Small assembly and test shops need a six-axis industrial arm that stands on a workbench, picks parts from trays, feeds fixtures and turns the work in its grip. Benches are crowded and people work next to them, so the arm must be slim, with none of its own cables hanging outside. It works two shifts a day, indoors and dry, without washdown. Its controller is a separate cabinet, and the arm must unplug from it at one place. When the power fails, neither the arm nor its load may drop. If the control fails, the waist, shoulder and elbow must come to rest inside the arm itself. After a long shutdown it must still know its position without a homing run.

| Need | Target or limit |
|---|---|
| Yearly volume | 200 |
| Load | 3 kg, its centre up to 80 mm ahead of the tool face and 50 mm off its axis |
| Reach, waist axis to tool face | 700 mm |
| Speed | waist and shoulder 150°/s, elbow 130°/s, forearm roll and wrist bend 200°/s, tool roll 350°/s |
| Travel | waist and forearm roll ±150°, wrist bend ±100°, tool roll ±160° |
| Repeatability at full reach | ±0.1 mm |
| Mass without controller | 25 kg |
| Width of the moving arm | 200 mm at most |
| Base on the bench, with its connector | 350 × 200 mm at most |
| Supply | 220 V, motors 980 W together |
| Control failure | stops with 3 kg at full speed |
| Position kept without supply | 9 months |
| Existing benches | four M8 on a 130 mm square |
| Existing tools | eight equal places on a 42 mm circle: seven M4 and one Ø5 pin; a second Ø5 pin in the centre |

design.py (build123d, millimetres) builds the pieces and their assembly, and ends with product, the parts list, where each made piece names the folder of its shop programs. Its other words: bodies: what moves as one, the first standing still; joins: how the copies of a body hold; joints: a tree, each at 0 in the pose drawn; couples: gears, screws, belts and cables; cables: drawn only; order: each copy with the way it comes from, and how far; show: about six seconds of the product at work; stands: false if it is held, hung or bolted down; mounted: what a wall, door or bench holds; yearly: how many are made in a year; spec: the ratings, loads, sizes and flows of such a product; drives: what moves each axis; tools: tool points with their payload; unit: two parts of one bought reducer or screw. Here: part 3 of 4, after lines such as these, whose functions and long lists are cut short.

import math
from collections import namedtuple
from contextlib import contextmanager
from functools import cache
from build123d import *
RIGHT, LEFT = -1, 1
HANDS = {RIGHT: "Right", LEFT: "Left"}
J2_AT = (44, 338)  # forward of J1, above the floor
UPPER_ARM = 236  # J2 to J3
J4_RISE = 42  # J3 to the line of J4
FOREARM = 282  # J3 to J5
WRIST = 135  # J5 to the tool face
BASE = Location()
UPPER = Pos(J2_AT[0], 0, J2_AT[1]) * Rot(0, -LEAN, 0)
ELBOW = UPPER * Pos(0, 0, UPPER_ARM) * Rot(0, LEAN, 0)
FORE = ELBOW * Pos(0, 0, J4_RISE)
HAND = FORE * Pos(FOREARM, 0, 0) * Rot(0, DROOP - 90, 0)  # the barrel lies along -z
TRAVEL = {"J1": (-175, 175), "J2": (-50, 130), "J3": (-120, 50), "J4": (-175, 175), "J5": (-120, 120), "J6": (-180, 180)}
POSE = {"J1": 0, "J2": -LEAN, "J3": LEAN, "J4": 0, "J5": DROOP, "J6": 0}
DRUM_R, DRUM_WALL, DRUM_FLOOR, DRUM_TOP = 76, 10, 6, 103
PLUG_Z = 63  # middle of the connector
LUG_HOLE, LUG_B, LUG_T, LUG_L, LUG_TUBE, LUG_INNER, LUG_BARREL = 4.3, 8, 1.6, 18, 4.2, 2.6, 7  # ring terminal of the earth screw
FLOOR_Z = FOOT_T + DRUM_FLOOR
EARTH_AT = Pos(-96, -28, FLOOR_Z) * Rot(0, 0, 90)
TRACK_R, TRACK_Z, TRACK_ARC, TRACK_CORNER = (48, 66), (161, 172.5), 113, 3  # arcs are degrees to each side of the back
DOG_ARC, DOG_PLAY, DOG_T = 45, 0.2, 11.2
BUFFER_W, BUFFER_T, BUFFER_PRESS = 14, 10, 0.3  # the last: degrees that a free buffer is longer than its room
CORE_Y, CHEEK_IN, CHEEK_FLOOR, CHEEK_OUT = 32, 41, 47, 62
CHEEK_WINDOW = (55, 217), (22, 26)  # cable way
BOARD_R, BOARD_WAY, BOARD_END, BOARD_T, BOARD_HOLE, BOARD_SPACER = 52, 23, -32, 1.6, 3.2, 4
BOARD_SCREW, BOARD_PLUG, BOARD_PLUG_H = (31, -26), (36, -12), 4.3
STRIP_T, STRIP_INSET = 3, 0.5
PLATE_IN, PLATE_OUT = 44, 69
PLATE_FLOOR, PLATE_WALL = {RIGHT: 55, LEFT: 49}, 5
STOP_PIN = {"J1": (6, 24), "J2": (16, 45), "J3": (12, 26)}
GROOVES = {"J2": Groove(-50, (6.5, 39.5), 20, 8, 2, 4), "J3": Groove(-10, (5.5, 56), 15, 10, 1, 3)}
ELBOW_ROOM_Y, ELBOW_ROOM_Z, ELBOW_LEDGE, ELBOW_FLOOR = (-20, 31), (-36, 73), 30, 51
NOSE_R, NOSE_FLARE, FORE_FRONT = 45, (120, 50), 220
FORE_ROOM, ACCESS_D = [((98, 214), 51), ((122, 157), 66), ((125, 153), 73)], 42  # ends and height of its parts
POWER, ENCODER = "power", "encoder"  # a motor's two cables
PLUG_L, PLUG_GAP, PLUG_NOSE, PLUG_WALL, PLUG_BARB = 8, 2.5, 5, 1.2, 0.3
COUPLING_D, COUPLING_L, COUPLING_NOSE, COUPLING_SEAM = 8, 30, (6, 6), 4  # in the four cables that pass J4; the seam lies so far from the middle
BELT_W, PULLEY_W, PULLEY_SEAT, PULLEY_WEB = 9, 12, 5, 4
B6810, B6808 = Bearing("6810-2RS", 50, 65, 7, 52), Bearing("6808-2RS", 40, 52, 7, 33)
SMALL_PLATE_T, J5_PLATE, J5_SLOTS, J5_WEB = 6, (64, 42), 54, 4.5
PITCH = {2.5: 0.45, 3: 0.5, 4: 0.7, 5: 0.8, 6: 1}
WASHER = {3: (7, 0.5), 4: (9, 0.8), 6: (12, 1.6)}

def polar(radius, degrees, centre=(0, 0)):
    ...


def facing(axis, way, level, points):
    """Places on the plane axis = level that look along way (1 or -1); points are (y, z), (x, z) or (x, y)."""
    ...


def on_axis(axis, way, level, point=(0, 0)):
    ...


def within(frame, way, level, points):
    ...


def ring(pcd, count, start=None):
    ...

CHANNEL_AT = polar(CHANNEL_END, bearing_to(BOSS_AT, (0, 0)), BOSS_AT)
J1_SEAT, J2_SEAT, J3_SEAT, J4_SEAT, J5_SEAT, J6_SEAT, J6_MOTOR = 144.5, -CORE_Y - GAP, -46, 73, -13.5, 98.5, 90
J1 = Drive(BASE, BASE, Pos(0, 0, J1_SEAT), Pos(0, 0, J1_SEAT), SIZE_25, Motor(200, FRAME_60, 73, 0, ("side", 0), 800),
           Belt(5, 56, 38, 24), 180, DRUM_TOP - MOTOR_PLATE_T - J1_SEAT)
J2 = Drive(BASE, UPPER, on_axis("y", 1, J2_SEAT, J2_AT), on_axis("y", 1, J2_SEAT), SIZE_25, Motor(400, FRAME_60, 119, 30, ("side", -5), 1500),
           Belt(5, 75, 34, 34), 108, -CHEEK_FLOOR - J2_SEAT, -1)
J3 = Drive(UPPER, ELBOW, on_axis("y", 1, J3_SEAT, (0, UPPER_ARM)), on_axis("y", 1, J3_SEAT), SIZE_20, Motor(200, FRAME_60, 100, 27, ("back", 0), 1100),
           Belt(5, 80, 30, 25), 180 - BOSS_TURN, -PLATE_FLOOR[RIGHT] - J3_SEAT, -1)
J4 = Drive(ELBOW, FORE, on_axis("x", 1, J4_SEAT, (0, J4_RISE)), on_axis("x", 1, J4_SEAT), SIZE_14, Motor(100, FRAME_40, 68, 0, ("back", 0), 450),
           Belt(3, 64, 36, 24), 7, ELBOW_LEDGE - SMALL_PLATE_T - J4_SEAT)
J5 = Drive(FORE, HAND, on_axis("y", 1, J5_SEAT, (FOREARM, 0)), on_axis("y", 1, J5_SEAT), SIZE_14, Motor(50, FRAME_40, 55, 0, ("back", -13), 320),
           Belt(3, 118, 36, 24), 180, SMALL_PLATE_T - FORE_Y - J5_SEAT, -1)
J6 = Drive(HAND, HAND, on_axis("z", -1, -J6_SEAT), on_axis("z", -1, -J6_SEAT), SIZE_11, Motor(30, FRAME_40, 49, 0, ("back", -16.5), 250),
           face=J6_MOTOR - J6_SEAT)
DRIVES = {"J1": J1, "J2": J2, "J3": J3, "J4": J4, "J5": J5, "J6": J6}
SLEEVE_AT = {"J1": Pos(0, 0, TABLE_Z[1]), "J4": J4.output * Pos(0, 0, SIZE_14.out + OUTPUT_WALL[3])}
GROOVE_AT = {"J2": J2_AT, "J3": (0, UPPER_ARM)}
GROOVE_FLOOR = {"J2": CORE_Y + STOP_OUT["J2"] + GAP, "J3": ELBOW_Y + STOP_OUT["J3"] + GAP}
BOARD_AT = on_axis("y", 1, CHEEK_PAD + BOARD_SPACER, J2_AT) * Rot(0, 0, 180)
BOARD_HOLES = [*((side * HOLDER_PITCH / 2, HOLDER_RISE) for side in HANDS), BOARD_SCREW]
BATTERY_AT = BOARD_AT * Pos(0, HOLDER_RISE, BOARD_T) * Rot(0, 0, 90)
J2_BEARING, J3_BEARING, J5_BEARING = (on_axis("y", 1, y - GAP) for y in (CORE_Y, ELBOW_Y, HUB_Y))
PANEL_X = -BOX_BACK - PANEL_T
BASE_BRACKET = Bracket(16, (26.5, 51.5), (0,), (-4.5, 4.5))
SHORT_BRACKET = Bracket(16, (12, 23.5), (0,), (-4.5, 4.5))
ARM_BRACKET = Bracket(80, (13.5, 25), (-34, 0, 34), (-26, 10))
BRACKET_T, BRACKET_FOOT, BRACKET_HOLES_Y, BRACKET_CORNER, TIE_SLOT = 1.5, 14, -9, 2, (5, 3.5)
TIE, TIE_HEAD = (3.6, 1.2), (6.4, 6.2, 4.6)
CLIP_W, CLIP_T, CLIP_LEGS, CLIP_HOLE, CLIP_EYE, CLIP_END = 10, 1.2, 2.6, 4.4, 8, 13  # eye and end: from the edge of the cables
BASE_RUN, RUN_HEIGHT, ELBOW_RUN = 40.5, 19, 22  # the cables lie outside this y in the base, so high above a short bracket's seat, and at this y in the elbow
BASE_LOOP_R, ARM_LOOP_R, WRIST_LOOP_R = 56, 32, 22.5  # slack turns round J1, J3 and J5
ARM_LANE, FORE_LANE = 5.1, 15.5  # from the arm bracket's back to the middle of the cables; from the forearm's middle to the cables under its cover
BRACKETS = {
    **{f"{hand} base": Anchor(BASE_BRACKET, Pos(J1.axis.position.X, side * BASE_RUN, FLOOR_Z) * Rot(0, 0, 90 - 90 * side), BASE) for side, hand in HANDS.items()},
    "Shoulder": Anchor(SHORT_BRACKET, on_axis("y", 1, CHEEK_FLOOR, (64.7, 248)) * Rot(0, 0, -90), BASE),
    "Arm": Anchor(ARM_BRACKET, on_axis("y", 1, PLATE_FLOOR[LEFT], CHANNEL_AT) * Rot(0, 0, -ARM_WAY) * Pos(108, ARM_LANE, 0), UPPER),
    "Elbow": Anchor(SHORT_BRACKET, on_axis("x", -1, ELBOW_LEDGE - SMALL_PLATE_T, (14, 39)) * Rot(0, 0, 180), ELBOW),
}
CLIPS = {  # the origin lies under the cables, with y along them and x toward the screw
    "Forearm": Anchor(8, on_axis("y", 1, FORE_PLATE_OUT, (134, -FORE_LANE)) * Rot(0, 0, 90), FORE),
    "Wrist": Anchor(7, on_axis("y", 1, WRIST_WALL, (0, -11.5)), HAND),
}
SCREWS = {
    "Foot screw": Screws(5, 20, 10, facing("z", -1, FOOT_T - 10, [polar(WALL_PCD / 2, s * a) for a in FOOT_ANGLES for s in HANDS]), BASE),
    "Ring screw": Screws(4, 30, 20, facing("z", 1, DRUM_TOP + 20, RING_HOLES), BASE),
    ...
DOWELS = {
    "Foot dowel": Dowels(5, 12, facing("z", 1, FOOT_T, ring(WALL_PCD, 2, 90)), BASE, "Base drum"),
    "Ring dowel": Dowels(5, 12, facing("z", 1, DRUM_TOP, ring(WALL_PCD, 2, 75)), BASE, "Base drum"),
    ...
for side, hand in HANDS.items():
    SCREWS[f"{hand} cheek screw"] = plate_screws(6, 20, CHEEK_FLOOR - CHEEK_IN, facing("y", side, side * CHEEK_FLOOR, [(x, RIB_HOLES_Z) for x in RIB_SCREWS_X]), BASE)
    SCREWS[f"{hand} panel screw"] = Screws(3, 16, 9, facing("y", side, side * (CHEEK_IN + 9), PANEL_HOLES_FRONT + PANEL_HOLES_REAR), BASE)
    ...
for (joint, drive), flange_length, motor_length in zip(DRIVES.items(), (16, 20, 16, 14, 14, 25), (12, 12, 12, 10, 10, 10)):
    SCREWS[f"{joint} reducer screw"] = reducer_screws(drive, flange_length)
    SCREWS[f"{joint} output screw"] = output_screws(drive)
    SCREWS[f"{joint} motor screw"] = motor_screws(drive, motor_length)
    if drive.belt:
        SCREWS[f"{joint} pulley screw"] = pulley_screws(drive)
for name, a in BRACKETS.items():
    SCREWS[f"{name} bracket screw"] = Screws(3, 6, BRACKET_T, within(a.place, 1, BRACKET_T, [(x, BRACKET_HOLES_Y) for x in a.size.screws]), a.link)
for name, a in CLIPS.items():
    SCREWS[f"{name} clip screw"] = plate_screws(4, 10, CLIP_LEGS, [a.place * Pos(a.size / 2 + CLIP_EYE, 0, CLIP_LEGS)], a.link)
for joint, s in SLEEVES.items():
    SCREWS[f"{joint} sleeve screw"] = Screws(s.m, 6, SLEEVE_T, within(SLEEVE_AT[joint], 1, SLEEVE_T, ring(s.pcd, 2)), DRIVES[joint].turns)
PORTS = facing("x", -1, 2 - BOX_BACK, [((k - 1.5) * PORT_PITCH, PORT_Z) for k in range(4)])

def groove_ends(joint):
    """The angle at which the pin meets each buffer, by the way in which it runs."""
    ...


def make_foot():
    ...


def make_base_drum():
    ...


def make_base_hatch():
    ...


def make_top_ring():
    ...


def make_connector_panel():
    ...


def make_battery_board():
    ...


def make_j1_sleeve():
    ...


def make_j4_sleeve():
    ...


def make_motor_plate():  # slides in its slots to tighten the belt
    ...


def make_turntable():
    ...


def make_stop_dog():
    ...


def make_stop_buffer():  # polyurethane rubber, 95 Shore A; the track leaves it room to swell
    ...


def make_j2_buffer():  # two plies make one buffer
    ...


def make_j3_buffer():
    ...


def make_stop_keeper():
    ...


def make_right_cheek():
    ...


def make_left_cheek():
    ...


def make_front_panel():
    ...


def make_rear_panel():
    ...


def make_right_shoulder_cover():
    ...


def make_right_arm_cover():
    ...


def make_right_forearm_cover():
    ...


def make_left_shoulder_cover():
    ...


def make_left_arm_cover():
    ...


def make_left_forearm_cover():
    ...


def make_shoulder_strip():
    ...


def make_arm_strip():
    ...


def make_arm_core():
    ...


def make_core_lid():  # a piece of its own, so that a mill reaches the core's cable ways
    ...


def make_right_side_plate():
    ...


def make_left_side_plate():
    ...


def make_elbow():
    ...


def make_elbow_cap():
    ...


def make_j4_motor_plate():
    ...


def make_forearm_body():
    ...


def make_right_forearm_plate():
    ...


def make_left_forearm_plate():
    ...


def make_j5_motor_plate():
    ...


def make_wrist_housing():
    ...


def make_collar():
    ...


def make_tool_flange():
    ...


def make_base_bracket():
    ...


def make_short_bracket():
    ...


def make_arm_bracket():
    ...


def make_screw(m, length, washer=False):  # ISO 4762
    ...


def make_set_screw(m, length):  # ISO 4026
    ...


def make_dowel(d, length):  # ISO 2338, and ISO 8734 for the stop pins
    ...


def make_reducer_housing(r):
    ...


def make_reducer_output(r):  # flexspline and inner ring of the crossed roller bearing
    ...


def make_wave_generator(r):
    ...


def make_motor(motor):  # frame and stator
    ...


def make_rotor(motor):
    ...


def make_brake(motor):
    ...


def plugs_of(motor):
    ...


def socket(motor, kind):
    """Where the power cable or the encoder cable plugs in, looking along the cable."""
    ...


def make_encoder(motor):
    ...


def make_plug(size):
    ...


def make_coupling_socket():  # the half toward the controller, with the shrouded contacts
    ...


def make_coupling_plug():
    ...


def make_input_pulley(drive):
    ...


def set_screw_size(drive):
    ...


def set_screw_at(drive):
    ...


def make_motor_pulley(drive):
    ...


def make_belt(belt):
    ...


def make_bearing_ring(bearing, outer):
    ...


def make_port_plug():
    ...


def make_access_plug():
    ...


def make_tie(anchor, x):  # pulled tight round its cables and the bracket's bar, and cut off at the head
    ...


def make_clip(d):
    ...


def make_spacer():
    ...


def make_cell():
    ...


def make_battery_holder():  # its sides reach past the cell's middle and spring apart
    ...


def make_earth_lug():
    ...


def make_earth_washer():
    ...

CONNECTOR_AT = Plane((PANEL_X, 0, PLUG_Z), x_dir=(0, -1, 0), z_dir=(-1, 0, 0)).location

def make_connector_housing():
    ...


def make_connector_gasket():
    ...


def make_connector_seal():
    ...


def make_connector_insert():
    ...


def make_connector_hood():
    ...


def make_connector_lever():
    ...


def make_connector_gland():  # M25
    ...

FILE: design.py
# ================================================================ harness
def spots(body, link, *points, sweep=0):
    """Corners of a cable's way; sweep: their radius, where they are wider than the cable's tightest bend."""
    return [Spot(body, (link * Pos(point)).position, sweep) for point in points]


# The harness crosses each joint on its axis, with a slack turn beside it. It is tied with the joints at the middle of their ranges,
# and is free from tie to tie for 530, 340, 250, 520 and 335 mm at J1 to J5: within the 360 degrees a metre, each way, that the cables are made for.
Spot = namedtuple("Spot", "body at sweep")
Cable = namedtuple("Cable", "d lane tail")  # lane: its place in the bundle, as y and z of the arm bracket; tail: its straight run into the socket
THICK, THIN, BACKUP_D, EARTH_D, BEND = 4.8, 3.5, 4, 2.5, 3.2  # the last: radius of bends, in diameters
LANE = 1.8  # the four cables to the wrist lie in the middle
BACKUP = "J2", "backup"
HARNESS = {
    ("J1", POWER): Cable(THICK, None, 24), ("J1", ENCODER): Cable(THIN, None, 20), BACKUP: Cable(BACKUP_D, (3.9, -5.5), 17.5),
    ("J2", POWER): Cable(THICK, (6, 2.4), 30), ("J2", ENCODER): Cable(THIN, (5.4, -1.9), 22),
    ("J3", POWER): Cable(THICK, (-6, 2.4), 32), ("J3", ENCODER): Cable(THIN, (-5.4, -1.9), 24),
    ("J4", POWER): Cable(THIN, (0, 5), 20), ("J4", ENCODER): Cable(THIN, (0, -5), 20),
    ("J5", POWER): Cable(THIN, (-LANE, -LANE), 22), ("J5", ENCODER): Cable(THIN, (LANE, -LANE), 22),
    ("J6", POWER): Cable(THIN, (-LANE, LANE), 11), ("J6", ENCODER): Cable(THIN, (LANE, LANE), 11),
}
COLOURS = {POWER: "orange", ENCODER: "green", BACKUP[1]: "grey"}
COUPLED = [(joint, kind) for joint in ("J5", "J6") for kind in (POWER, ENCODER)]
BODY_OF = {"J1": "base", "J2": "shoulder", "J3": "upper arm", "J4": "elbow", "J5": "forearm", "J6": "wrist"}
INSERT_X, INSERT_Y, BASE_LOOP_RISE = PANEL_X - 15, 15, {LEFT: -13, RIGHT: 10}
ARM_AT, CLIP_AT = UPPER * BRACKETS["Arm"].place, FORE * CLIPS["Forearm"].place

SHOULDER_RUN, ARM_RUN, CORE_RUN = CHEEK_FLOOR + RUN_HEIGHT, PLATE_FLOOR[LEFT] + RUN_HEIGHT, 9  # the y of the bundle
FORE_RUN, WRIST_RUN = (a.place.position.Y + CLIP_T + a.size / 2 for a in CLIPS.values())
SHOULDER_X, SHOULDER_FORK, SHOULDER_CLIMB = CHEEK_WINDOW[0][0], 280, (194, 203, 224)  # heights: over J1, before the J2 motor, beyond the window
ELBOW_X, ELBOW_LOOP_X, ELBOW_CLIMB = ELBOW_LEDGE - SMALL_PLATE_T - RUN_HEIGHT, -42, (15, 60, 50)  # heights: over the motor, beyond the tie, under the cap
FORE_TURN, FORE_LOOP_X, FORE_LOOP_Y = 116, (178, 204), (-22, 30)

# The middle of the bundle: from the arm bracket down to the base, and up to J4; from the forearm's clip back to J4, and on toward J5.
TO_BASE = [*spots("upper arm", ARM_AT, (0, -ARM_LANE, RUN_HEIGHT)),
           *spots("upper arm", UPPER, *((CHANNEL_AT[0], y, CHANNEL_AT[1]) for y in (ARM_RUN, CORE_RUN)), (0, CORE_RUN, 0)),
           *spots("shoulder", BASE, (J2_AT[0], SHOULDER_RUN, J2_AT[1]), *((SHOULDER_X, SHOULDER_RUN, z) for z in (SHOULDER_FORK, SHOULDER_CLIMB[2])),
                  (SHOULDER_X, 0, SHOULDER_CLIMB[1]), (0, 0, SHOULDER_CLIMB[0])),
           *spots("base", BASE, (0, 0, DRUM_TOP), (0, 0, FLOOR_Z))]
TO_J4 = [TO_BASE[0],
         *spots("upper arm", UPPER, (-ARM_LOOP_R, ARM_RUN, UPPER_ARM)),
         *spots("upper arm", UPPER, *((i * ARM_LOOP_R, ARM_RUN, UPPER_ARM + ARM_LOOP_R) for i in (-1, 1)), sweep=ARM_LOOP_R - 3),
         *spots("upper arm", UPPER, (ARM_LOOP_R, ARM_RUN, UPPER_ARM - ARM_LOOP_R), sweep=ARM_LOOP_R - 15),
         *spots("upper arm", UPPER, (0, ARM_RUN, UPPER_ARM - ARM_LOOP_R), (0, ARM_RUN, UPPER_ARM)),
         *spots("elbow", ELBOW, *((ELBOW_X, ELBOW_RUN, z) for z in ELBOW_CLIMB[:2]), (ELBOW_LOOP_X, ELBOW_RUN - 2, ELBOW_CLIMB[2]),
                (ELBOW_LOOP_X, -9, J4_RISE), (ELBOW_X, 0, J4_RISE), (J4_SEAT, 0, J4_RISE))]
FROM_CLIP = spots("forearm", FORE, (CLIPS["Forearm"].place.position.X, FORE_RUN, -FORE_LANE))
BACK_TO_J4 = FROM_CLIP + spots("forearm", FORE, *((FORE_LOOP_X[0], y, -FORE_LANE) for y in (FORE_RUN, FORE_LOOP_Y[0])), *((FORE_LOOP_X[1], y, 0) for y in FORE_LOOP_Y),
                               (FORE_TURN, FORE_LOOP_Y[1], 0), (FORE_TURN, 0, 0), (J4_SEAT, 0, 0))
TO_J5 = FROM_CLIP + spots("forearm", FORE, *((FORE_TURN - 4, FORE_RUN, k * FORE_LANE) for k in (-1, 1)), (FOREARM, FORE_RUN, FORE_LANE))


def beside(middle, place, lane):
    """A cable's corners beside those of the bundle; lane: its offset on the first run, along the axes of a place."""
    shift, out = (place * Pos(lane)).position - place.position, []
    for a, b, c in zip(middle, middle[1:], middle[2:]):
        come, go = (b.at - a.at).normalized(), (c.at - b.at).normalized()
        mitre = come + go
        out.append(b._replace(at=b.at + shift - come * (shift.dot(mitre) / come.dot(mitre))))
        shift -= mitre * (2 * shift.dot(mitre) / mitre.dot(mitre))
    return out


def bent(way, tightest):
    """Points and directions along a way whose corners are rounded."""
    line = [[way[0].body, way[0].at, (way[1].at - way[0].at).normalized()]]
    for (_, a, _), (body, b, sweep), (_, c, _) in zip(way, way[1:], way[2:]):
        come, go, radius = (b - a).normalized(), (c - b).normalized(), max(sweep, tightest)
        half = math.radians(come.get_angle(go)) / 2
        if half < 0.03:
            line.append([body, b, go])
            continue
        reach, middle = radius * math.tan(half), b + (go - come).normalized() * (radius / math.cos(half) - radius)
        line += [[body, b - come * reach, come], [body, middle, (come + go).normalized()], [body, b + go * reach, go]]
    line.append([way[-1].body, way[-1].at, (way[-1].at - way[-2].at).normalized()])
    return [[body, [round(v, 2) for v in point], [round(v, 3) for v in heading]] for body, point, heading in line]


def from_connector(name):
    """Out of the connector and past the J1 motor, one cable above the other: power on the left, signals on the right."""
    side, d = LEFT if name[1] == POWER else RIGHT, HARNESS[name].d
    stack = [other for other in HARNESS if (other[1] == POWER) == (side == LEFT)]
    z = FLOOR_Z + BASE_BRACKET.bar[0] + sum(HARNESS[other].d for other in stack[:stack.index(name)]) + d / 2
    return spots("base", BASE, (INSERT_X, side * INSERT_Y, z), *((J1.axis.position.X + x, side * (BASE_RUN + d / 2), z) for x in (-18, 16)))


def up_the_arm(name):
    """The two stacks cross in slack half turns round the front of the drum, and rise through J1 and J2."""
    side, way, rising = LEFT if name[1] == POWER else RIGHT, from_connector(name), beside(TO_BASE, ARM_AT, (0, *HARNESS[name].lane))[::-1]
    z, foot = way[-1].at.Z + BASE_LOOP_RISE[side], rising[0].at
    *turn, last = [(*polar(BASE_LOOP_R / math.cos(math.pi / 8), side * angle), z) for angle in range(90, -91, -45)]
    way += spots("base", BASE, *turn, sweep=BASE_LOOP_R - 10) + spots("base", BASE, last, (foot.X, foot.Y, z))
    return way + (rising[:5] if name[0] == "J2" else rising)


def coupling_at(name):
    """The couplings lie two by two against the arm bracket, and the J4 cables in the grooves between them."""
    y, z = HARNESS[name].lane
    pitch = COUPLING_D / 2 + 0.02
    lane = (math.copysign(pitch, y), math.copysign(pitch, z)) if name in COUPLED else (0, math.copysign(2 * pitch + 0.2, z))
    return ARM_AT * on_axis("x", 1, 0, (lane[0] - BRACKET_T - 2 * pitch, lane[1] + RUN_HEIGHT))


def to_coupling(name, way):
    """From the arm bracket's lower (-1) or upper (1) tie to the near end of a coupling."""
    (y, z), end = HARNESS[name].lane, way * COUPLING_L / 2
    return [*spots("upper arm", ARM_AT, (way * (ARM_BRACKET.ties[-1] - 5.5), y - ARM_LANE, z + RUN_HEIGHT)),
            *spots("upper arm", coupling_at(name), (0, 0, end + 4 * way), (0, 0, end))]


def wrist_loop(name):
    """A slack turn round the J5 axis under the cover takes the wrist's swing; then the cable goes in through the stub and the clip."""
    off = -HARNESS[name].lane[0]
    turn = [(-1, 1), (1, 1), (1, -1), (0, -1), (0, (off + abs(off)) / WRIST_LOOP_R)]
    return [*spots("forearm", FORE, *((FOREARM + i * WRIST_LOOP_R, FORE_RUN + off, k * WRIST_LOOP_R) for i, k in turn)),
            *spots("wrist", HAND, (-off, WRIST_RUN, 5), (-off, WRIST_RUN, -20))]


def motor_cable(name):
    """From the connector to a motor's plug: in one length, or to the wrist in two, with a coupling between."""
    (joint, kind), cable = name, HARNESS[name]
    drive, body = DRIVES[joint], BODY_OF[joint]
    end = spots(body, drive.link * drive.mount * socket(drive.motor, kind), (0, 0, cable.tail), (0, 0, PLUG_L))
    if joint == "J1":
        way = from_connector(name)
        return [way[:-1] + spots(body, BASE, (end[0].at.X, way[-1].at.Y, way[-1].at.Z)) + end]
    lower, (y, z) = up_the_arm(name), cable.lane
    if joint == "J2":  # back from beyond the shoulder's tie
        return [lower[:-1] + spots(body, BASE, (lower[-1].at.X, lower[-1].at.Y, end[0].at.Z)) + end]
    if joint == "J3":  # back from beyond the arm's first tie
        turn = ARM_BRACKET.ties[0] + BEND * cable.d + TIE[0]
        return [lower + spots(body, ARM_AT, *((turn, y - ARM_LANE - back, z + RUN_HEIGHT) for back in (0, 3 * BEND * cable.d))) + end]
    lower += to_coupling(name, -1)
    upper = to_coupling(name, 1)[::-1] + beside(TO_J4, ARM_AT, (0, y, z))
    if joint == "J4":  # back under the cap
        return [lower + upper[:-3] + spots(body, ELBOW, (-64, end[0].at.Y + 1.5 * z, 30)) + end]
    upper += beside(BACK_TO_J4, CLIP_AT, (-y, 0, z))[::-1] + beside(TO_J5, CLIP_AT, (-y, 0, z))
    return [lower, upper + wrist_loop(name) * (joint == "J6") + end]


def backup_cable():
    """From the base up through J1, to the battery board's plug."""
    end = spots("shoulder", BOARD_AT * Pos(*BOARD_PLUG, BOARD_T), (0, 0, HARNESS[BACKUP].tail), (0, 0, BOARD_PLUG_H))
    return up_the_arm(BACKUP) + spots("shoulder", BASE, (SHOULDER_X + 4, end[0].at.Y, end[0].at.Z - 10)) + end


def earth_wire():
    lug, z = (EARTH_AT * Pos(LUG_L - LUG_B / 2, 0, LUG_TUBE / 2)).position, PLUG_Z - 12
    return spots("base", BASE, (INSERT_X, 0, z), (lug.X, 0, z), (lug.X, 0, lug.Z), tuple(lug))


CABLES = [*((cable.d, COLOURS[name[1]], way) for name, cable in HARNESS.items() for way in ([backup_cable()] if name == BACKUP else motor_cable(name))),
          (EARTH_D, "yellow", earth_wire())]


def bundle(anchor, x):
    """The outline round what a tie holds, as a chain of circles: the corners of the bracket's bar, cables and couplings."""
    back, (low, top) = (anchor.link * anchor.place * Pos(x, 0, 0)).inverse(), anchor.size.bar
    near = [((back * coupling_at(name)).position, COUPLING_D) for name in COUPLED]
    for d, _, way in CABLES:
        points = [(back * Pos(spot.at)).position for spot in way]
        near += [(a + (b - a) * (a.X / (a.X - b.X)), d) for a, b in zip(points, points[1:]) if a.X * b.X < 0]
    held = [(round(p.Y, 2), round(p.Z, 2), d / 2, 0) for p, d in near if abs(p.X) < 1 and math.hypot(p.Y, p.Z - (low + top) / 2) < 16]
    held += [(y, z, 0.03, 0) for y in (-BRACKET_T, 0) for z in (low, top)]
    outermost = [max(held, key=lambda c: sum(u * v for u, v in zip(c, polar(1, angle + 0.5))) + c[2]) for angle in range(360)]
    return [c for k, c in enumerate(outermost) if c != outermost[k - 1]]


# ================================================================ assembly
def screws(name):
    s = SCREWS[name]
    return [s.link * place * make_screw(s.m, s.length, s.washer) for place in s.places]


def tie(link, k=0):
    a = BRACKETS[link]
    return a.link * a.place * Pos(a.size.ties[k], 0, 0) * make_tie(a, a.size.ties[k])


def clip(link):
    a = CLIPS[link]
    return a.link * a.place * make_clip(a.size)


def plug(drive, kind):
    return drive.link * drive.mount * socket(drive.motor, kind) * make_plug(plugs_of(drive.motor)[kind])


def buffer_places(joint):
    """From the groove's floor outward, ply by ply; the buffer at one end is that of the other, turned over."""
    groove = GROOVES[joint]
    return [DRIVES[joint].link * on_axis("y", -way, GROOVE_FLOOR[joint] - (k + 0.5) * groove.ply, GROOVE_AT[joint]) * Rot(0, 0, way * end + sum(groove.arc) / 2)
            for k in range(groove.plies) for way, end in groove_ends(joint).items()]


def dowels(name):
    d = DOWELS[name]
    return [d.link * place * Pos(0, 0, -d.length / 2) * make_dowel(d.d, d.length) for place in d.places]


if __name__ == "__main__":
    shoulder_strip, arm_strip, motor_plate = make_shoulder_strip(), make_arm_strip(), make_motor_plate()
    base_bracket, short_bracket = make_base_bracket(), make_short_bracket()
    assembly = Compound(children=[
        BASE * make_foot(),  # Foot-1
        BASE * make_base_drum(),  # Base drum-1
        BASE * make_top_ring(),  # Top ring-1
        BASE * make_base_hatch(),  # Base hatch-1
        BASE * make_connector_panel(),  # Connector panel-1
        BASE * make_turntable(),  # Turntable-1
        BASE * make_right_cheek(),  # Right cheek-1
        BASE * make_left_cheek(),  # Left cheek-1
        BASE * make_front_panel(),  # Front panel-1
        BASE * make_rear_panel(),  # Rear panel-1
        BASE * make_right_shoulder_cover(),  # Right shoulder cover-1
        BASE * make_left_shoulder_cover(),  # Left shoulder cover-1
        UPPER * make_arm_core(),  # Arm core-1
        UPPER * make_core_lid(),  # Core lid-1
        UPPER * make_right_side_plate(),  # Right side plate-1
        UPPER * make_left_side_plate(),  # Left side plate-1
        UPPER * make_right_arm_cover(),  # Right arm cover-1
        UPPER * make_left_arm_cover(),  # Left arm cover-1
        ELBOW * make_elbow(),  # Elbow-1
        ELBOW * make_elbow_cap(),  # Elbow cap-1
        ELBOW * make_j4_motor_plate(),  # J4 motor plate-1
        FORE * make_forearm_body(),  # Forearm body-1
        FORE * make_right_forearm_plate(),  # Right forearm plate-1
        FORE * make_left_forearm_plate(),  # Left forearm plate-1
        FORE * make_right_forearm_cover(),  # Right forearm cover-1
        FORE * make_left_forearm_cover(),  # Left forearm cover-1
        HAND * make_wrist_housing(),  # Wrist housing-1
        HAND * make_collar(),  # Collar-1
        HAND * make_tool_flange(),  # Tool flange-1
        *[Pos(0, side * (CHEEK_OUT + STRIP_T / 2), 0) * shoulder_strip for side in HANDS],  # Shoulder strip
        *[UPPER * Pos(0, side * (PLATE_OUT + STRIP_T / 2), 0) * arm_strip for side in HANDS],  # Arm strip
        *[drive.link * drive.mount * motor_plate for drive in (J1, J2, J3)],  # Motor plate
        FORE * J5.mount * make_j5_motor_plate(),  # J5 motor plate-1
        SLEEVE_AT["J1"] * make_j1_sleeve(),  # J1 sleeve-1
        FORE * SLEEVE_AT["J4"] * make_j4_sleeve(),  # J4 sleeve-1
        BOARD_AT * make_battery_board(),  # Battery board-1
        *[place * make_spacer() for place in within(BOARD_AT, 1, -BOARD_SPACER, BOARD_HOLES)],  # Board spacer
        BATTERY_AT * make_battery_holder(),  # Battery holder-1
        BATTERY_AT * make_cell(),  # Cell-1
        EARTH_AT * make_earth_lug(),  # Earth lug-1
        EARTH_AT * Pos(0, 0, LUG_T) * make_earth_washer(),  # Earth washer-1
        *[place * make_port_plug() for place in PORTS],  # Port plug
        FORE * on_axis("x", 1, FORE_FRONT) * make_access_plug(),  # Access plug-1
        BASE * make_stop_dog(),  # Stop dog-1
        *[Pos(0, 0, TRACK_Z[0]) * Rot(0, 0, 180 + side * (TRACK_ARC + DOG_ARC - BUFFER_PRESS) / 2) * make_stop_buffer() for side in HANDS],  # Stop buffer
        BASE * make_stop_keeper(),  # Stop keeper-1
        *[place * make_j2_buffer() for place in buffer_places("J2")],  # J2 buffer
        *[place * make_j3_buffer() for place in buffer_places("J3")],  # J3 buffer
        *[a.link * a.place * base_bracket for a in BRACKETS.values() if a.size is BASE_BRACKET],  # Base bracket
        *[a.link * a.place * short_bracket for a in BRACKETS.values() if a.size is SHORT_BRACKET],  # Short bracket
        ARM_AT * make_arm_bracket(),  # Arm bracket-1
        tie("Right base"),  # Right base tie-1
        tie("Left base"),  # Left base tie-1
        tie("Shoulder"),  # Shoulder tie-1
        tie("Arm", 0),  # Lower arm tie-1
        tie("Arm", 1),  # Coupling tie-1
        tie("Arm", 2),  # Upper arm tie-1
        tie("Elbow"),  # Elbow tie-1
        clip("Forearm"),  # Forearm clip-1
        clip("Wrist"),  # Wrist clip-1
        coupling_at(("J5", POWER)) * make_coupling_socket(),  # J5 power coupling socket-1
        coupling_at(("J5", POWER)) * make_coupling_plug(),  # J5 power coupling plug-1
        coupling_at(("J5", ENCODER)) * make_coupling_socket(),  # J5 encoder coupling socket-1
        coupling_at(("J5", ENCODER)) * make_coupling_plug(),  # J5 encoder coupling plug-1
        coupling_at(("J6", POWER)) * make_coupling_socket(),  # J6 power coupling socket-1
        coupling_at(("J6", POWER)) * make_coupling_plug(),  # J6 power coupling plug-1
        coupling_at(("J6", ENCODER)) * make_coupling_socket(),  # J6 encoder coupling socket-1
        coupling_at(("J6", ENCODER)) * make_coupling_plug(),  # J6 encoder coupling plug-1
        CONNECTOR_AT * make_connector_housing(),  # Connector housing-1
        CONNECTOR_AT * make_connector_gasket(),  # Connector gasket-1
        CONNECTOR_AT * make_connector_seal(),  # Connector seal-1
        CONNECTOR_AT * make_connector_insert(),  # Connector insert-1
        CONNECTOR_AT * make_connector_hood(),  # Connector hood-1
        CONNECTOR_AT * make_connector_lever(),  # Connector lever-1
        CONNECTOR_AT * make_connector_gland(),  # Connector gland-1
        UPPER * J2_BEARING * make_bearing_ring(B6810, True),  # J2 bearing outer ring-1
        UPPER * J2_BEARING * make_bearing_ring(B6810, False),  # J2 bearing inner ring-1
        ELBOW * J3_BEARING * make_bearing_ring(B6810, True),  # J3 bearing outer ring-1
        ELBOW * J3_BEARING * make_bearing_ring(B6810, False),  # J3 bearing inner ring-1
        HAND * J5_BEARING * make_bearing_ring(B6808, True),  # J5 bearing outer ring-1
        HAND * J5_BEARING * make_bearing_ring(B6808, False),  # J5 bearing inner ring-1
        J1.link * J1.seat * make_reducer_housing(J1.reducer),  # J1 reducer housing-1
        J1.turns * J1.output * make_reducer_output(J1.reducer),  # J1 reducer output-1
        J1.link * J1.input * make_wave_generator(J1.reducer),  # J1 wave generator-1
        J1.link * J1.mount * make_motor(J1.motor),  # J1 motor-1
        J1.link * J1.rotor * make_rotor(J1.motor),  # J1 rotor-1
        J1.link * J1.mount * make_encoder(J1.motor),  # J1 encoder-1
        plug(J1, POWER),  # J1 power plug-1
        plug(J1, ENCODER),  # J1 encoder plug-1
        J1.link * J1.pulley * make_input_pulley(J1),  # J1 input pulley-1
        J1.link * J1.pinion * make_motor_pulley(J1),  # J1 motor pulley-1
        J1.link * J1.pinion * set_screw_at(J1) * make_set_screw(*set_screw_size(J1)),  # J1 set screw-1
        J1.link * J1.loop * make_belt(J1.belt),  # J1 belt-1
        J2.link * J2.seat * make_reducer_housing(J2.reducer),  # J2 reducer housing-1
        J2.turns * J2.output * make_reducer_output(J2.reducer),  # J2 reducer output-1
        J2.link * J2.input * make_wave_generator(J2.reducer),  # J2 wave generator-1
        J2.link * J2.mount * make_motor(J2.motor),  # J2 motor-1
        J2.link * J2.rotor * make_rotor(J2.motor),  # J2 rotor-1
        J2.link * J2.mount * make_brake(J2.motor),  # J2 brake-1
        J2.link * J2.mount * make_encoder(J2.motor),  # J2 encoder-1
        plug(J2, POWER),  # J2 power plug-1
        plug(J2, ENCODER),  # J2 encoder plug-1
        J2.link * J2.pulley * make_input_pulley(J2),  # J2 input pulley-1
        J2.link * J2.pinion * make_motor_pulley(J2),  # J2 motor pulley-1
        J2.link * J2.pinion * set_screw_at(J2) * make_set_screw(*set_screw_size(J2)),  # J2 set screw-1
        J2.link * J2.loop * make_belt(J2.belt),  # J2 belt-1
        J3.link * J3.seat * make_reducer_housing(J3.reducer),  # J3 reducer housing-1
        J3.turns * J3.output * make_reducer_output(J3.reducer),  # J3 reducer output-1
        J3.link * J3.input * make_wave_generator(J3.reducer),  # J3 wave generator-1
        J3.link * J3.mount * make_motor(J3.motor),  # J3 motor-1
        J3.link * J3.rotor * make_rotor(J3.motor),  # J3 rotor-1
        J3.link * J3.mount * make_brake(J3.motor),  # J3 brake-1
        J3.link * J3.mount * make_encoder(J3.motor),  # J3 encoder-1
        plug(J3, POWER),  # J3 power plug-1
        plug(J3, ENCODER),  # J3 encoder plug-1
        J3.link * J3.pulley * make_input_pulley(J3),  # J3 input pulley-1
        J3.link * J3.pinion * make_motor_pulley(J3),  # J3 motor pulley-1
        J3.link * J3.pinion * set_screw_at(J3) * make_set_screw(*set_screw_size(J3)),  # J3 set screw-1
        J3.link * J3.loop * make_belt(J3.belt),  # J3 belt-1
        J4.link * J4.seat * make_reducer_housing(J4.reducer),  # J4 reducer housing-1
        J4.turns * J4.output * make_reducer_output(J4.reducer),  # J4 reducer output-1
        J4.link * J4.input * make_wave_generator(J4.reducer),  # J4 wave generator-1
        J4.link * J4.mount * make_motor(J4.motor),  # J4 motor-1
        J4.link * J4.rotor * make_rotor(J4.motor),  # J4 rotor-1
        J4.link * J4.mount * make_encoder(J4.motor),  # J4 encoder-1
        plug(J4, POWER),  # J4 power plug-1
        plug(J4, ENCODER),  # J4 encoder plug-1
        J4.link * J4.pulley * make_input_pulley(J4),  # J4 input pulley-1
        J4.link * J4.pinion * make_motor_pulley(J4),  # J4 motor pulley-1
        J4.link * J4.pinion * set_screw_at(J4) * make_set_screw(*set_screw_size(J4)),  # J4 set screw-1
        J4.link * J4.loop * make_belt(J4.belt),  # J4 belt-1
        J5.link * J5.seat * make_reducer_housing(J5.reducer),  # J5 reducer housing-1
        J5.turns * J5.output * make_reducer_output(J5.reducer),  # J5 reducer output-1
        J5.link * J5.input * make_wave_generator(J5.reducer),  # J5 wave generator-1
        J5.link * J5.mount * make_motor(J5.motor),  # J5 motor-1
        J5.link * J5.rotor * make_rotor(J5.motor),  # J5 rotor-1
        J5.link * J5.mount * make_encoder(J5.motor),  # J5 encoder-1
        plug(J5, POWER),  # J5 power plug-1
        plug(J5, ENCODER),  # J5 encoder plug-1
        J5.link * J5.pulley * make_input_pulley(J5),  # J5 input pulley-1
        J5.link * J5.pinion * make_motor_pulley(J5),  # J5 motor pulley-1
        J5.link * J5.pinion * set_screw_at(J5) * make_set_screw(*set_screw_size(J5)),  # J5 set screw-1
        J5.link * J5.loop * make_belt(J5.belt),  # J5 belt-1
        J6.link * J6.seat * make_reducer_housing(J6.reducer),  # J6 reducer housing-1
        J6.turns * J6.output * make_reducer_output(J6.reducer),  # J6 reducer output-1
        J6.link * J6.input * make_wave_generator(J6.reducer),  # J6 wave generator-1
        J6.link * J6.mount * make_motor(J6.motor),  # J6 motor-1
        J6.link * J6.rotor * make_rotor(J6.motor),  # J6 rotor-1
        J6.link * J6.mount * make_encoder(J6.motor),  # J6 encoder-1
        plug(J6, POWER),  # J6 power plug-1
        plug(J6, ENCODER),  # J6 encoder plug-1
        *screws("Foot screw"),  # Foot screw
        *screws("Ring screw"),  # Ring screw
        *screws("Hatch screw"),  # Hatch screw
        *screws("Earth screw"),  # Earth screw
        *screws("Connector panel screw"),  # Connector panel screw
        *screws("Connector screw"),  # Connector screw
        *screws("Board screw"),  # Board screw
        *screws("Battery screw"),  # Battery screw
        *screws("Keeper screw"),  # Keeper screw
        *screws("Lid screw"),  # Lid screw
        *screws("Right side plate screw"),  # Right side plate screw
        *screws("Left side plate screw"),  # Left side plate screw
        *screws("Cap top screw"),  # Cap top screw
        *screws("Cap bottom screw"),  # Cap bottom screw
        *screws("Collar screw"),  # Collar screw
        *screws("J1 plate screw"),  # J1 plate screw
        *screws("J2 plate screw"),  # J2 plate screw
        *screws("J3 plate screw"),  # J3 plate screw
        *screws("J4 plate screw"),  # J4 plate screw
        *screws("J5 plate screw"),  # J5 plate screw
        *screws("Right cheek screw"),  # Right cheek screw
        *screws("Right panel screw"),  # Right panel screw
        *screws("Right forearm screw"),  # Right forearm screw
        *screws("Right shoulder cover screw"),  # Right shoulder cover screw
        *screws("Right arm cover screw"),  # Right arm cover screw
        *screws("Right forearm cover screw"),  # Right forearm cover screw
        *screws("Left cheek screw"),  # Left cheek screw
        *screws("Left panel screw"),  # Left panel screw
        *screws("Left forearm screw"),  # Left forearm screw
        *screws("Left shoulder cover screw"),  # Left shoulder cover screw
        *screws("Left arm cover screw"),  # Left arm cover screw
        *screws("Left forearm cover screw"),  # Left forearm cover screw
        *screws("J1 sleeve screw"),  # J1 sleeve screw
        *screws("J4 sleeve screw"),  # J4 sleeve screw
        *screws("Right base bracket screw"),  # Right base bracket screw
        *screws("Left base bracket screw"),  # Left base bracket screw
        *screws("Shoulder bracket screw"),  # Shoulder bracket screw
        *screws("Arm bracket screw"),  # Arm bracket screw
        *screws("Elbow bracket screw"),  # Elbow bracket screw
        *screws("Forearm clip screw"),  # Forearm clip screw
        *screws("Wrist clip screw"),  # Wrist clip screw
        *screws("J1 reducer screw"),  # J1 reducer screw
        *screws("J1 output screw"),  # J1 output screw
        *screws("J1 motor screw"),  # J1 motor screw
        *screws("J1 pulley screw"),  # J1 pulley screw
        *screws("J2 reducer screw"),  # J2 reducer screw
        *screws("J2 output screw"),  # J2 output screw
        *screws("J2 motor screw"),  # J2 motor screw
        *screws("J2 pulley screw"),  # J2 pulley screw
        *screws("J3 reducer screw"),  # J3 reducer screw
        *screws("J3 output screw"),  # J3 output screw
        *screws("J3 motor screw"),  # J3 motor screw
        *screws("J3 pulley screw"),  # J3 pulley screw
        *screws("J4 reducer screw"),  # J4 reducer screw
        *screws("J4 output screw"),  # J4 output screw
        *screws("J4 motor screw"),  # J4 motor screw
        *screws("J4 pulley screw"),  # J4 pulley screw
        *screws("J5 reducer screw"),  # J5 reducer screw
        *screws("J5 output screw"),  # J5 output screw
        *screws("J5 motor screw"),  # J5 motor screw
        *screws("J5 pulley screw"),  # J5 pulley screw
        *screws("J6 reducer screw"),  # J6 reducer screw
        *screws("J6 output screw"),  # J6 output screw
        *screws("J6 motor screw"),  # J6 motor screw
        *dowels("Foot dowel"),  # Foot dowel
        *dowels("Ring dowel"),  # Ring dowel
        *dowels("Collar dowel"),  # Collar dowel
        *dowels("J1 stop pin"),  # J1 stop pin
        *dowels("J2 stop pin"),  # J2 stop pin
        *dowels("J3 stop pin"),  # J3 stop pin
        *dowels("Right side plate dowel"),  # Right side plate dowel
        *dowels("Left side plate dowel"),  # Left side plate dowel
        *dowels("Right cheek dowel"),  # Right cheek dowel
        *dowels("Right forearm dowel"),  # Right forearm dowel
        *dowels("Left cheek dowel"),  # Left cheek dowel
        *dowels("Left forearm dowel"),  # Left forearm dowel
    ])


# ================================================================ product
def copies(*names):
    """All copies of these pieces; a name with its number stands for itself."""
    count = lambda name: len((SCREWS.get(name) or DOWELS[name]).places) if name in SCREWS or name in DOWELS else COUNTS.get(name, 1)
    return [c for name in names for c in ([name] if name[0] == "@" or name[-2] == "-" else [f"{name}-{k + 1}" for k in range(count(name))])]


def put(way, travel, *names):
    return {"put": copies(*names), "from": list(way), "travel": travel}


def first(*names):
    return {"put": copies(*names)}


def threads(places, m, depth, male=False):
    return [{"male": male, "d": m, "pitch": PITCH[m], "from": list(p.position), "to": list((p * Pos(0, 0, -depth)).position)} for p in places]


def made(name, finish="#8f949b anodised aluminium", material="aluminium 6061-T6"):
    return {"folder": name.lower().replace(" ", "_"), "material": material, "finish": finish}


def bought(name, material, finish, grams, **more):
    return {"bought": name, "material": material, "finish": finish, "grams": grams, **more}


def screw_piece(name, s):
    if not s.washer:  # those in view are bright
        return {"bought": f"ISO4762 M{s.m}x{s.length}", **({"finish": "zinc steel"} if any(word in name for word in BRIGHT) else {})}
    outside, thickness = WASHER[s.m]
    return bought(f"socket cap screw M{s.m} x {s.length} with captive washer {outside} x {thickness}, ISO 10644", "alloy steel", "blackened steel",
                  round(s.m**2 * (s.length + 3 * s.m) / 175, 1), threads=threads([Pos(0, 0, -thickness)], s.m, s.length - thickness, male=True))

def drive_pieces(joint, drive):
    r, motor, belt = drive.reducer, drive.motor, drive.belt
    reducer = (f"strain wave reducer size {r.size}, {r.ratio}:1, {RATINGS[r.size][0]} N m, sealed and greased, piloted output on a crossed roller bearing, "
               + (f"hollow input shaft on two ball bearings, bore {r.bore}" if r.hub else f"keyed input bore {r.bore}"))
    servo = (f"AC servo motor {motor.watts} W 220 V, {MOTOR_RPM} rpm rated and 5000 at most, {motor.frame.side} frame, multi-turn absolute encoder"
             + ", 24 V brake" * bool(motor.brake))
    share = (0.5, 0.2, 0.08) if motor.brake else (0.67, 0.23, 0.1)
    out = {
        f"{joint} reducer housing": bought(reducer, "alloy steel", "grey steel", r.grams[0]),
        f"{joint} reducer output": bought(reducer, "bearing steel", "bright steel", r.grams[1],
                                          threads=threads(facing("z", 1, r.out, ring(r.out_pcd, r.out_n)), r.out_m, 1.5 * r.out_m + 0.5)),
        f"{joint} wave generator": bought(reducer, "alloy steel", "bright steel", r.grams[2],
                                          threads=threads(facing("z", -1, r.out + 1 - r.length, ring(r.hub_pcd, 6, 0)), 3, 5) if r.hub else []),
        f"{joint} motor": bought(servo, "aluminium", "black paint", round(share[0] * motor.grams)),
        f"{joint} rotor": bought(servo, "steel", "bright steel", round(share[1] * motor.grams)),
        f"{joint} encoder": bought(servo, "PA6-GF30", "black plastic", round(share[2] * motor.grams)),
        **{f"{joint} {kind} plug": bought(size.article, "PA6", "black plastic", size.grams) for kind, size in plugs_of(motor).items()},
    }
    if motor.brake:
        out[f"{joint} brake"] = bought(servo, "steel", "grey steel", round((1 - sum(share)) * motor.grams))
    if belt:
        m, length = set_screw_size(drive)
        pulley = lambda teeth, kind, **more: bought(f"timing pulley HTD {belt.pitch}M, {teeth} teeth, {BELT_W} mm belt, one flange, {kind}", "aluminium 6061", "aluminium",
                                                    round((teeth * belt.pitch) ** 2 / 650), **more)
        out[f"{joint} input pulley"] = pulley(belt.driven, f"pilot bore {r.hub}, six holes")
        out[f"{joint} motor pulley"] = pulley(belt.driver, f"bore {motor.frame.shaft}, keyway", threads=threads([set_screw_at(drive) * Pos(0, 0, 1)], m, length + 1))
        out[f"{joint} set screw"] = {"bought": f"ISO4026 M{m}x{length}"}
        out[f"{joint} belt"] = bought(f"timing belt round-tooth {belt.pitch} mm, {BELT_W} wide, endless, {belt.pitch * belt.teeth} long, {belt.teeth} teeth",
                                      "rubber", "black rubber", round(belt.teeth * belt.pitch**2 / 150), flexible=True)
    return out


def reducer(joint):
    return f"{joint} reducer housing", f"{joint} reducer output", f"{joint} wave generator"


def servo(joint):
    return (f"{joint} motor", f"{joint} rotor", f"{joint} encoder") + (f"{joint} brake",) * bool(DRIVES[joint].motor.brake)


def bearing(joint):
    return f"{joint} bearing outer ring", f"{joint} bearing inner ring"


def z_of(place, way=1):
    return [round(way * v, 4) for v in Plane(place).z_dir]


def motor_group(joint, plate):
    """Motor, plate and pulley are put together on the bench."""
    drive = DRIVES[joint]
    ahead, behind = (z_of(drive.link * drive.mount, way) for way in (1, -1))
    return {"group": f"{joint} motor", "steps": [
        first(plate), put(behind, 30, *servo(joint)), put(behind, drive.motor.length + 15, f"{joint} motor screw"), put(ahead, 20, f"{joint} motor pulley"),
        put(z_of(drive.link * drive.pinion * set_screw_at(drive)), 20, f"{joint} set screw")]}


def belt_under_cover(joint, travel):
    """The motor is slid toward the reducer while the belt goes on, and is drawn back to tighten it."""
    return [put(TO_RIGHT, travel, f"{joint} belt"), put(TO_RIGHT, travel, f"{joint} input pulley"), put(TO_RIGHT, travel, f"{joint} pulley screw")]


def plugs(joint):
    return f"{joint} {POWER} plug", f"{joint} {ENCODER} plug"


def coupling(name):
    return "{} {} coupling socket".format(*name), "{} {} coupling plug".format(*name)


def plugs_in(joint, travel, then=None):
    """then: the way on out, where a plug can't come straight."""
    drive = DRIVES[joint]
    way = z_of(drive.link * drive.mount * socket(drive.motor, POWER))
    return {"put": copies(*plugs(joint)), "path": [[travel * v for v in way], list(then)]} if then else put(way, travel, *plugs(joint))


def with_pin(joint):
    """A stop pin is pressed in on the bench, so that the reducer's bearing doesn't take the push."""
    pin = f"{joint} stop pin"
    return {"group": f"{joint} stop", "steps": [first(DOWELS[pin].tight_in), put(TO_LEFT, 30, pin)]}


def on_stub(joint, plate):
    """A support bearing is pressed on by its inner ring; its outer ring slides into the seat when the plate goes on."""
    buffers = copies(f"{joint} buffer") if joint in GROOVES else []
    return {"group": f"{joint} support", "steps": [first(plate), put(TO_RIGHT, 15, *bearing(joint)), *(put(TO_RIGHT, 30, buffer) for buffer in buffers)]}


def drive_parts(joint):
    """What the link before a joint carries of its drive."""
    belted = (f"{joint} plate screw", f"{joint} belt") * bool(DRIVES[joint].belt)
    return (f"{joint} reducer housing", f"{joint} reducer screw", f"{joint} motor screw", *plugs(joint), *(n for n in servo(joint) if "rotor" not in n), *belted)


def tied(*names):
    return {"put": copies(*names), "in_place": "tied"}


def both(*names):
    return [f"{hand} {name}" for name in names for hand in HANDS.values()]


COUNTS = {"Shoulder strip": 2, "Arm strip": 2, "Board spacer": len(BOARD_HOLES), "Port plug": 4, "Stop buffer": 2, "Base bracket": 2,
          **{f"{joint} buffer": 2 * groove.plies for joint, groove in GROOVES.items()}}
RATINGS = {25: (67, 157), 20: (40, 82), 14: (7.8, 23), 11: (3.5, 8.3)}  # rated and peak N m of each reducer
SPEEDS = {"J1": 176, "J2": 176, "J3": 148, "J4": 237, "J5": 237, "J6": 400}
MOTOR_RPM, EFFICIENCY = 3000, 0.65
LINKS = ["base", "shoulder", "upper arm", "elbow", "forearm", "wrist", "flange"]
BLUE, PALE = "#0b5fd0 anodised aluminium", "white plastic"
BRIGHT = "cover", "Collar", "Connector", "J6 output"
CONNECTOR = "heavy-duty connector set size 6B, 55 crimp contacts 250 V 10 A and earth, with locking lever, hood and M25 gland"
CONNECTOR_PARTS = [f"Connector {part}" for part in ("housing", "gasket", "seal", "insert", "hood", "lever", "gland")]
COUPLING = {POWER: "6 ways, 250 V 3 A", ENCODER: "8 ways, screened, 30 V 1 A"}
ARM_TIES = "Lower arm tie", "Coupling tie", "Upper arm tie"
TIES = {"Right base tie": "Base bracket-1", "Left base tie": "Base bracket-2", "Shoulder tie": "Short bracket-1", "Elbow tie": "Short bracket-2",
        **dict.fromkeys(ARM_TIES, "Arm bracket-1")}
UP, DOWN, FRONT, BACK, TO_LEFT, TO_RIGHT = (0, 0, 1), (0, 0, -1), (1, 0, 0), (-1, 0, 0), (0, 1, 0), (0, -1, 0)
TOOL, BUTT = z_of(HAND, -1), z_of(HAND)


def drive_entry(joint, drive):
    ratio = drive.reducer.ratio * (drive.belt.driven / drive.belt.driver if drive.belt else 1)
    torque = drive.motor.watts / (MOTOR_RPM * math.pi / 30) * ratio * EFFICIENCY
    rated, peak = RATINGS[drive.reducer.size]
    return {"joint": joint, "by": copies(f"{joint} motor", f"{joint} rotor"), "rated": round(min(torque, rated), 1), "peak": round(min(3 * torque, peak), 1),
            "speed": SPEEDS[joint], "brake": bool(drive.motor.brake)}


def hinge(name, on, moves, place, **more):
    return {"name": name, "type": "hinge", "on": on, "moves": moves, "at": [round(v, 3) for v in place.position], "axis": z_of(place), **more}


BELTED = [joint for joint, drive in DRIVES.items() if drive.belt]
product = {
    "name": "Six-axis bench robot, 700 mm reach, 3 kg",
    "yearly": 200,
    "pieces": {
        **{name: made(name) for name in (
            "Foot", "Base drum", "Top ring", "Connector panel", "Turntable", *both("cheek", "side plate", "forearm plate"), "Arm core", "Core lid",
            "Elbow", "Forearm body", "Wrist housing", "Collar", "Tool flange")},
        **{name: made(name, "aluminium") for name in ("Motor plate", "J4 motor plate", "J5 motor plate")},
        **{name: made(name, BLUE) for name in (*both("shoulder cover", "arm cover", "forearm cover"), "Front panel", "Rear panel", "Elbow cap")},
        **{name: made(name, PALE, "acrylic") for name in ("Shoulder strip", "Arm strip")},
        **{name: made(name, PALE, "acetal (POM)") for name in ("J1 sleeve", "J4 sleeve")},
        "Battery board": made("Battery board", "green", "FR4"),
        "Base hatch": made("Base hatch"),
        "Stop dog": made("Stop dog", "blackened steel", "alloy steel 42CrMo4"),
        "Stop buffer": made("Stop buffer", "#c8551e rubber", "rubber"),
        **{name: made(name, "stainless steel", "stainless steel 304") for name in ("Stop keeper", "Base bracket", "Short bracket", "Arm bracket")},
        **{name: made(name, "#c8551e rubber", "rubber") for name in ("J2 buffer", "J3 buffer")},
        **{name: piece for joint, drive in DRIVES.items() for name, piece in drive_pieces(joint, drive).items()},
        **{name: bought(f"deep groove ball bearing {b.name}, {b.bore} x {b.od} x {b.width}", "bearing steel", "ground steel", round(share * b.grams))
           for joint, b in (("J2", B6810), ("J3", B6810), ("J5", B6808)) for name, share in zip(bearing(joint), (0.6, 0.4))},
        "Connector housing": bought(CONNECTOR, "aluminium A380", "#767a82 paint", 50),
        **{f"Connector {part}": bought(CONNECTOR, "rubber NBR", "black rubber", 2) for part in ("gasket", "seal")},
        "Connector insert": bought(CONNECTOR, "PC", "grey plastic", 70),
        "Connector hood": bought(CONNECTOR, "aluminium A380", "#767a82 paint", 130),
        "Connector lever": bought(CONNECTOR, "steel", "zinc steel", 35),
        "Connector gland": bought(CONNECTOR, "brass", "nickel", 60),
        "Battery holder": bought("battery holder 1 x AA, snap-in, with end tabs, spring contacts and solder pins", "PP", "black plastic", 5),
        "Cell": bought("ER14505 lithium thionyl chloride cell 3.6 V 2.7 Ah, size AA, bobbin type, not rechargeable", "steel", "blue plastic", 19),
        "Earth lug": bought("bare ring terminal 2.5 mm2, M4", "copper, tinned", "tin", 1.2),
        "Earth washer": bought("spring lock washer M4, DIN 7980, square section, 4.1 x 7 x 1.2", "zinc steel", "zinc steel", 0.2),
        "Board spacer": bought(f"round spacer M3 x {BOARD_SPACER}, bore {BOARD_HOLE}, outside 6, nylon", "PA6", PALE, 0.1),
        "Port plug": bought("blanking plug M6, hexagon socket", "brass", "nickel", 2, threads=threads([BASE], 6, 5, male=True)),
        "Access plug": bought(f"snap-in cap for a {ACCESS_D} mm hole, flat head", "LDPE", "grey plastic", 3),
        **{name: bought(f"cable tie {TIE[0]} x 140, nylon, 180 N", "PA66", "natural white nylon", 0.71, flexible=True) for name in TIES},
        **{f"{link} clip": bought(f"nylon P-clip {a.size} mm, {CLIP_W} wide, M4, black", "PA6", "black plastic", 0.75, flexible=True) for link, a in CLIPS.items()},
        **{half: bought(f"in-line coupling {COUPLING_D} x {COUPLING_L}, push-pull latch, key {key}, {COUPLING[name[1]]}", "PA6", f"{COLOURS[name[1]]} plastic", 1.5)
           for name, key in zip(COUPLED, "ABCD") for half in coupling(name)},
        **{name: screw_piece(name, s) for name, s in SCREWS.items()},
        **{name: {"bought": f"ISO2338 {d.d}x{d.length}"} for name, d in DOWELS.items()},
        **{f"{joint} stop pin": bought(f"hardened dowel pin ISO 8734, {d} m6 x {length}", "bearing steel", "ground steel", round(d**2 * length / 163, 1))
           for joint, (d, length) in STOP_PIN.items()},
    },
    "bodies": {
        "base": copies("Foot", "Base drum", "Top ring"),
        "shoulder": copies("Turntable", "J1 reducer output", "J1 output screw", "J1 sleeve", "J1 sleeve screw", "Front panel", "Rear panel", "Shoulder strip",
                           *both("cheek", "cheek screw", "cheek dowel", "panel screw", "shoulder cover", "shoulder cover screw"),
                           "Motor plate-2", "J2 bearing inner ring", *drive_parts("J2"), "Short bracket-1", "Shoulder bracket screw", "Shoulder tie",
                           "Battery board", "Board spacer", "Board screw", "Battery holder", "Battery screw", "Cell",
                           "Stop dog", "Stop buffer", "Stop keeper", "Keeper screw", "J2 buffer"),
        "upper arm": copies("Arm core", "Core lid", "Lid screw", "J2 reducer output", "J2 output screw", "J2 bearing outer ring", "J2 stop pin", "Arm strip",
                            *both("side plate", "side plate screw", "side plate dowel", "arm cover", "arm cover screw"),
                            "Motor plate-3", "J3 bearing inner ring", "J3 buffer", *drive_parts("J3"), "Arm bracket", "Arm bracket screw", *ARM_TIES,
                            *(half for name in COUPLED for half in coupling(name))),
        "elbow": copies("Elbow", "Elbow cap", "Cap top screw", "Cap bottom screw", "J3 reducer output", "J3 output screw", "J3 bearing outer ring", "J3 stop pin",
                        "J4 motor plate", "Short bracket-2", "Elbow bracket screw", "Elbow tie", *drive_parts("J4")),
        "forearm": copies("Forearm body", "J4 reducer output", "J4 output screw", "J4 sleeve", "J4 sleeve screw", "Access plug",
                          *both("forearm plate", "forearm screw", "forearm dowel", "forearm cover", "forearm cover screw"),
                          "J5 motor plate", "J5 bearing inner ring", "Forearm clip", "Forearm clip screw", *drive_parts("J5")),
        "wrist": copies("Wrist housing", "J5 reducer output", "J5 output screw", "J5 bearing outer ring", "Collar", "Collar screw", "Collar dowel",
                        "Wrist clip", "Wrist clip screw", *drive_parts("J6")),
        "flange": copies("Tool flange", "J6 reducer output", "J6 output screw"),
        **{f"{joint} input": copies(f"{joint} wave generator", f"{joint} input pulley", f"{joint} pulley screw") for joint in BELTED},
        **{f"{joint} rotor": copies(f"{joint} rotor", f"{joint} motor pulley", f"{joint} set screw") for joint in BELTED},
        "J6 input": copies("J6 wave generator", "J6 rotor"),
    },
    # The J6 motor's keyed shaft slides into the reducer's input, which runs in a bearing of its own
    "joins": [[f"{a}-1", f"{b}-1", "press"] for a, b in (
        ("J6 rotor", "J6 wave generator"),
        ("J2 bearing inner ring", "Left cheek"), ("J3 bearing inner ring", "Left side plate"), ("J5 bearing inner ring", "Left forearm plate"))]
    + [[pin, f"{d.tight_in}-1", "press"] for name, d in DOWELS.items() for pin in copies(name)]
    + [[buffer, f"{plate}-1", "glue"] for name, plate in (("J2 buffer", "Left cheek"), ("J3 buffer", "Left side plate")) for buffer in copies(name)]
    + [[name, f"{joint} encoder-1", "snap"] for joint in DRIVES for name in copies(*plugs(joint))]
    + [[f"{name}-1", bracket, "tie"] for name, bracket in TIES.items()]
    + [["Coupling tie-1", f"{coupling(name)[0]}-1", "tie"] for name in COUPLED]
    + [["Access plug-1", "Forearm body-1", "snap"], ["Cell-1", "Battery holder-1", "snap"], ["Battery holder-1", "Battery board-1", "solder"]],
    "joints": [
        *(hinge(joint, LINKS[k], LINKS[k + 1], drive.link * drive.seat, range=[end - POSE[joint] for end in TRAVEL[joint]])
          for k, (joint, drive) in enumerate(DRIVES.items())),
        *(hinge(f"{joint} input", BODY_OF[joint], f"{joint} input", drive.link * drive.seat) for joint, drive in DRIVES.items()),
        *(hinge(f"{joint} rotor", BODY_OF[joint], f"{joint} rotor", DRIVES[joint].link * DRIVES[joint].axis) for joint in BELTED),
    ],
    "couples": [
        *({"follows": f"{joint} input", "drive": joint, "ratio": -drive.reducer.ratio, "between": copies(f"{joint} wave generator", f"{joint} reducer output"), "unit": True}
          for joint, drive in DRIVES.items()),
        *({"follows": f"{joint} rotor", "drive": f"{joint} input", "between": copies(f"{joint} motor pulley", f"{joint} input pulley"), "belt": f"{joint} belt-1"}
          for joint in BELTED),
    ],
    "drives": [drive_entry(joint, drive) for joint, drive in DRIVES.items()],
    "tools": [{"on": "Tool flange-1", "at": [round(v, 2) for v in (HAND * Pos(0, 0, -WRIST)).position], "payload_kg": 3}],
    # The controller is a cabinet of its own, with the mains breaker and the rails' fuses; every rail ends at the base's connector.
    # Its insert has 11 rows of 5 contacts. From the left: rows 1 to 4, the 18 phases; row 5, empty; row 6, the cables' screens, earthed; row 7, empty;
    #   row 8, the two brake pairs; rows 8 and 9, two contacts each for 5 V and 0 V; rows 9 to 11, the six data pairs. Phases and signals are 20 mm apart.
    # Motor rails: six drives on 220 V, three phases and earth each, in one power cable a motor. The drives' limits hold each reducer to its ratings:
    #   rated / peak J1 1.5 / 3.6 A, J2 2.0 / 4.7 A, J3 1.2 / 2.5 A, J4 0.31 / 0.93 A, J5 0.44 / 1.3 A, J6 0.5 / 1.3 A.
    #   Cables are robot cables for 360 degrees of twist a metre, with FEP cores, a served screen, earthed, and a PUR sheath; they are greased in the sleeves:
    #   4 x 0.34 mm2 and a brake pair of 0.14 in 4.8 mm to J1 to J3, 4 x 0.2 mm2 in 3.5 mm to J4 to J6.
    #   Power plugs and couplings: 1 to 3 phases, 4 earth, 5 screen, 6 empty; on the 8 way plugs 7 and 8 are the brake's.
    # Earth: from the connector to the earth screw in the base, and by the earth cores to each motor's frame. The motors' flanges and the motor plates are
    #   bare, and the plates' seats, the faces that are screwed together and the seats of the covers' screws are masked for anodising, which bonds every link and cover.
    # Brake rails: 24 V, 0.3 A each, to J2 and to J3 by a pair and two relay contacts in series of its own, so that either is released alone. Without it a brake holds.
    # Encoder rail: 5 V, 0.9 A, fused at 1.25 A, and shared out behind the connector. Each encoder has its 5 V pair (0.15 A), an RS-485 pair to its own drive
    #   and a battery pair, in one screened cable of 3 x 2 x 0.08 mm2: with the screen, 7 ways of its plug and coupling.
    # Backup rail: 3.6 V, 0.3 mA while the controller is off, from the cell through the battery board's fuse, diode and six resistors,
    #   and on from its latched plug in one sheathed cable of 7 x 0.08 mm2 to the six battery pairs. A short in it draws 33 mA a core.
    # Stop: the pendant's button opens two channels in the controller, which cut all six drives and both brake rails, and short each motor's phases.
    # Earths, screens, 5 V pairs and battery pairs are joined behind the connector; here each cable ends at its insert
    "cables": [{"d": d, "finish": f"{colour} rubber", "through": bent(way, BEND * d)} for d, colour, way in CABLES],
    # The harness is made up and tested on the bench, in two parts. The lower is fed up from the connector, plugs first, as each joint closes.
    # The wrist's has the J4 sleeve on it, and is fed back from the forearm: its couplings pass the sleeve's seat one by one.
    # For a new J4 belt the couplings are parted and their four tails drawn into the elbow; a J1 belt passes over the connector's insert.
    "order": [
        first("Base drum"), put(DOWN, 15, "Foot dowel"), put(DOWN, 20, "Foot"), put(DOWN, 30, "Foot screw"),
        put(UP, 90, "Base bracket", "Earth lug"), put(UP, 90, "Earth washer"), put(UP, 95, *both("base bracket screw"), "Earth screw"),
        put(BACK, 15, "Port plug"), put(BACK, 15, "Connector panel"), put(BACK, 20, "Connector panel screw"),
        put(BACK, 15, *CONNECTOR_PARTS), put(BACK, 120, "Connector screw"), tied(*both("base tie")), put(UP, 15, "Ring dowel"),
        motor_group("J1", "Motor plate-1"),
        {"group": "waist drive", "steps": [
            first("Top ring"), put(UP, 20, "J1 stop pin"), put(UP, 50, *reducer("J1")), put(UP, 35, "J1 reducer screw"),
            put(DOWN, 20, "J1 input pulley"), put(DOWN, 20, "J1 pulley screw"), put(DOWN, 20, "J1 belt"), put(DOWN, 30, "@J1 motor"), put(DOWN, 95, "J1 plate screw")]},
        put(UP, 90, "@waist drive"), put(UP, 75, "Ring screw"),
        {"group": "turntable", "steps": [
            first("Turntable"), put(TO_RIGHT, 45, "Right cheek dowel"), put(TO_LEFT, 45, "Left cheek dowel"),
            put(DOWN, 25, "Stop dog"), put(DOWN, 25, "Stop buffer"), put(DOWN, 15, "Stop keeper"), put(DOWN, 20, "Keeper screw")]},
        put(UP, 30, "@turntable"), put(UP, 45, "J1 output screw"), put(UP, 105, "J1 sleeve"), put(UP, 35, "J1 sleeve screw"),
        put(TO_RIGHT, 50, "Right cheek"), put(TO_RIGHT, 50, "Right cheek screw"), put(TO_LEFT, 150, *reducer("J2")), put(TO_LEFT, 130, "J2 reducer screw"),
        with_pin("J2"), put(TO_LEFT, 115, "@J2 stop"), put(TO_LEFT, 100, "J2 output screw"), put(TO_LEFT, 75, "Left side plate dowel"),
        put(TO_LEFT, 60, "Core lid"), put(TO_LEFT, 70, "Lid screw"), put(TO_LEFT, 125, "Front panel", "Rear panel"), put(TO_RIGHT, 50, "Right panel screw"),
        on_stub("J2", "Left cheek"), put(TO_LEFT, 60, "@J2 support"), put(TO_LEFT, 50, "Left cheek screw", "Left panel screw"),
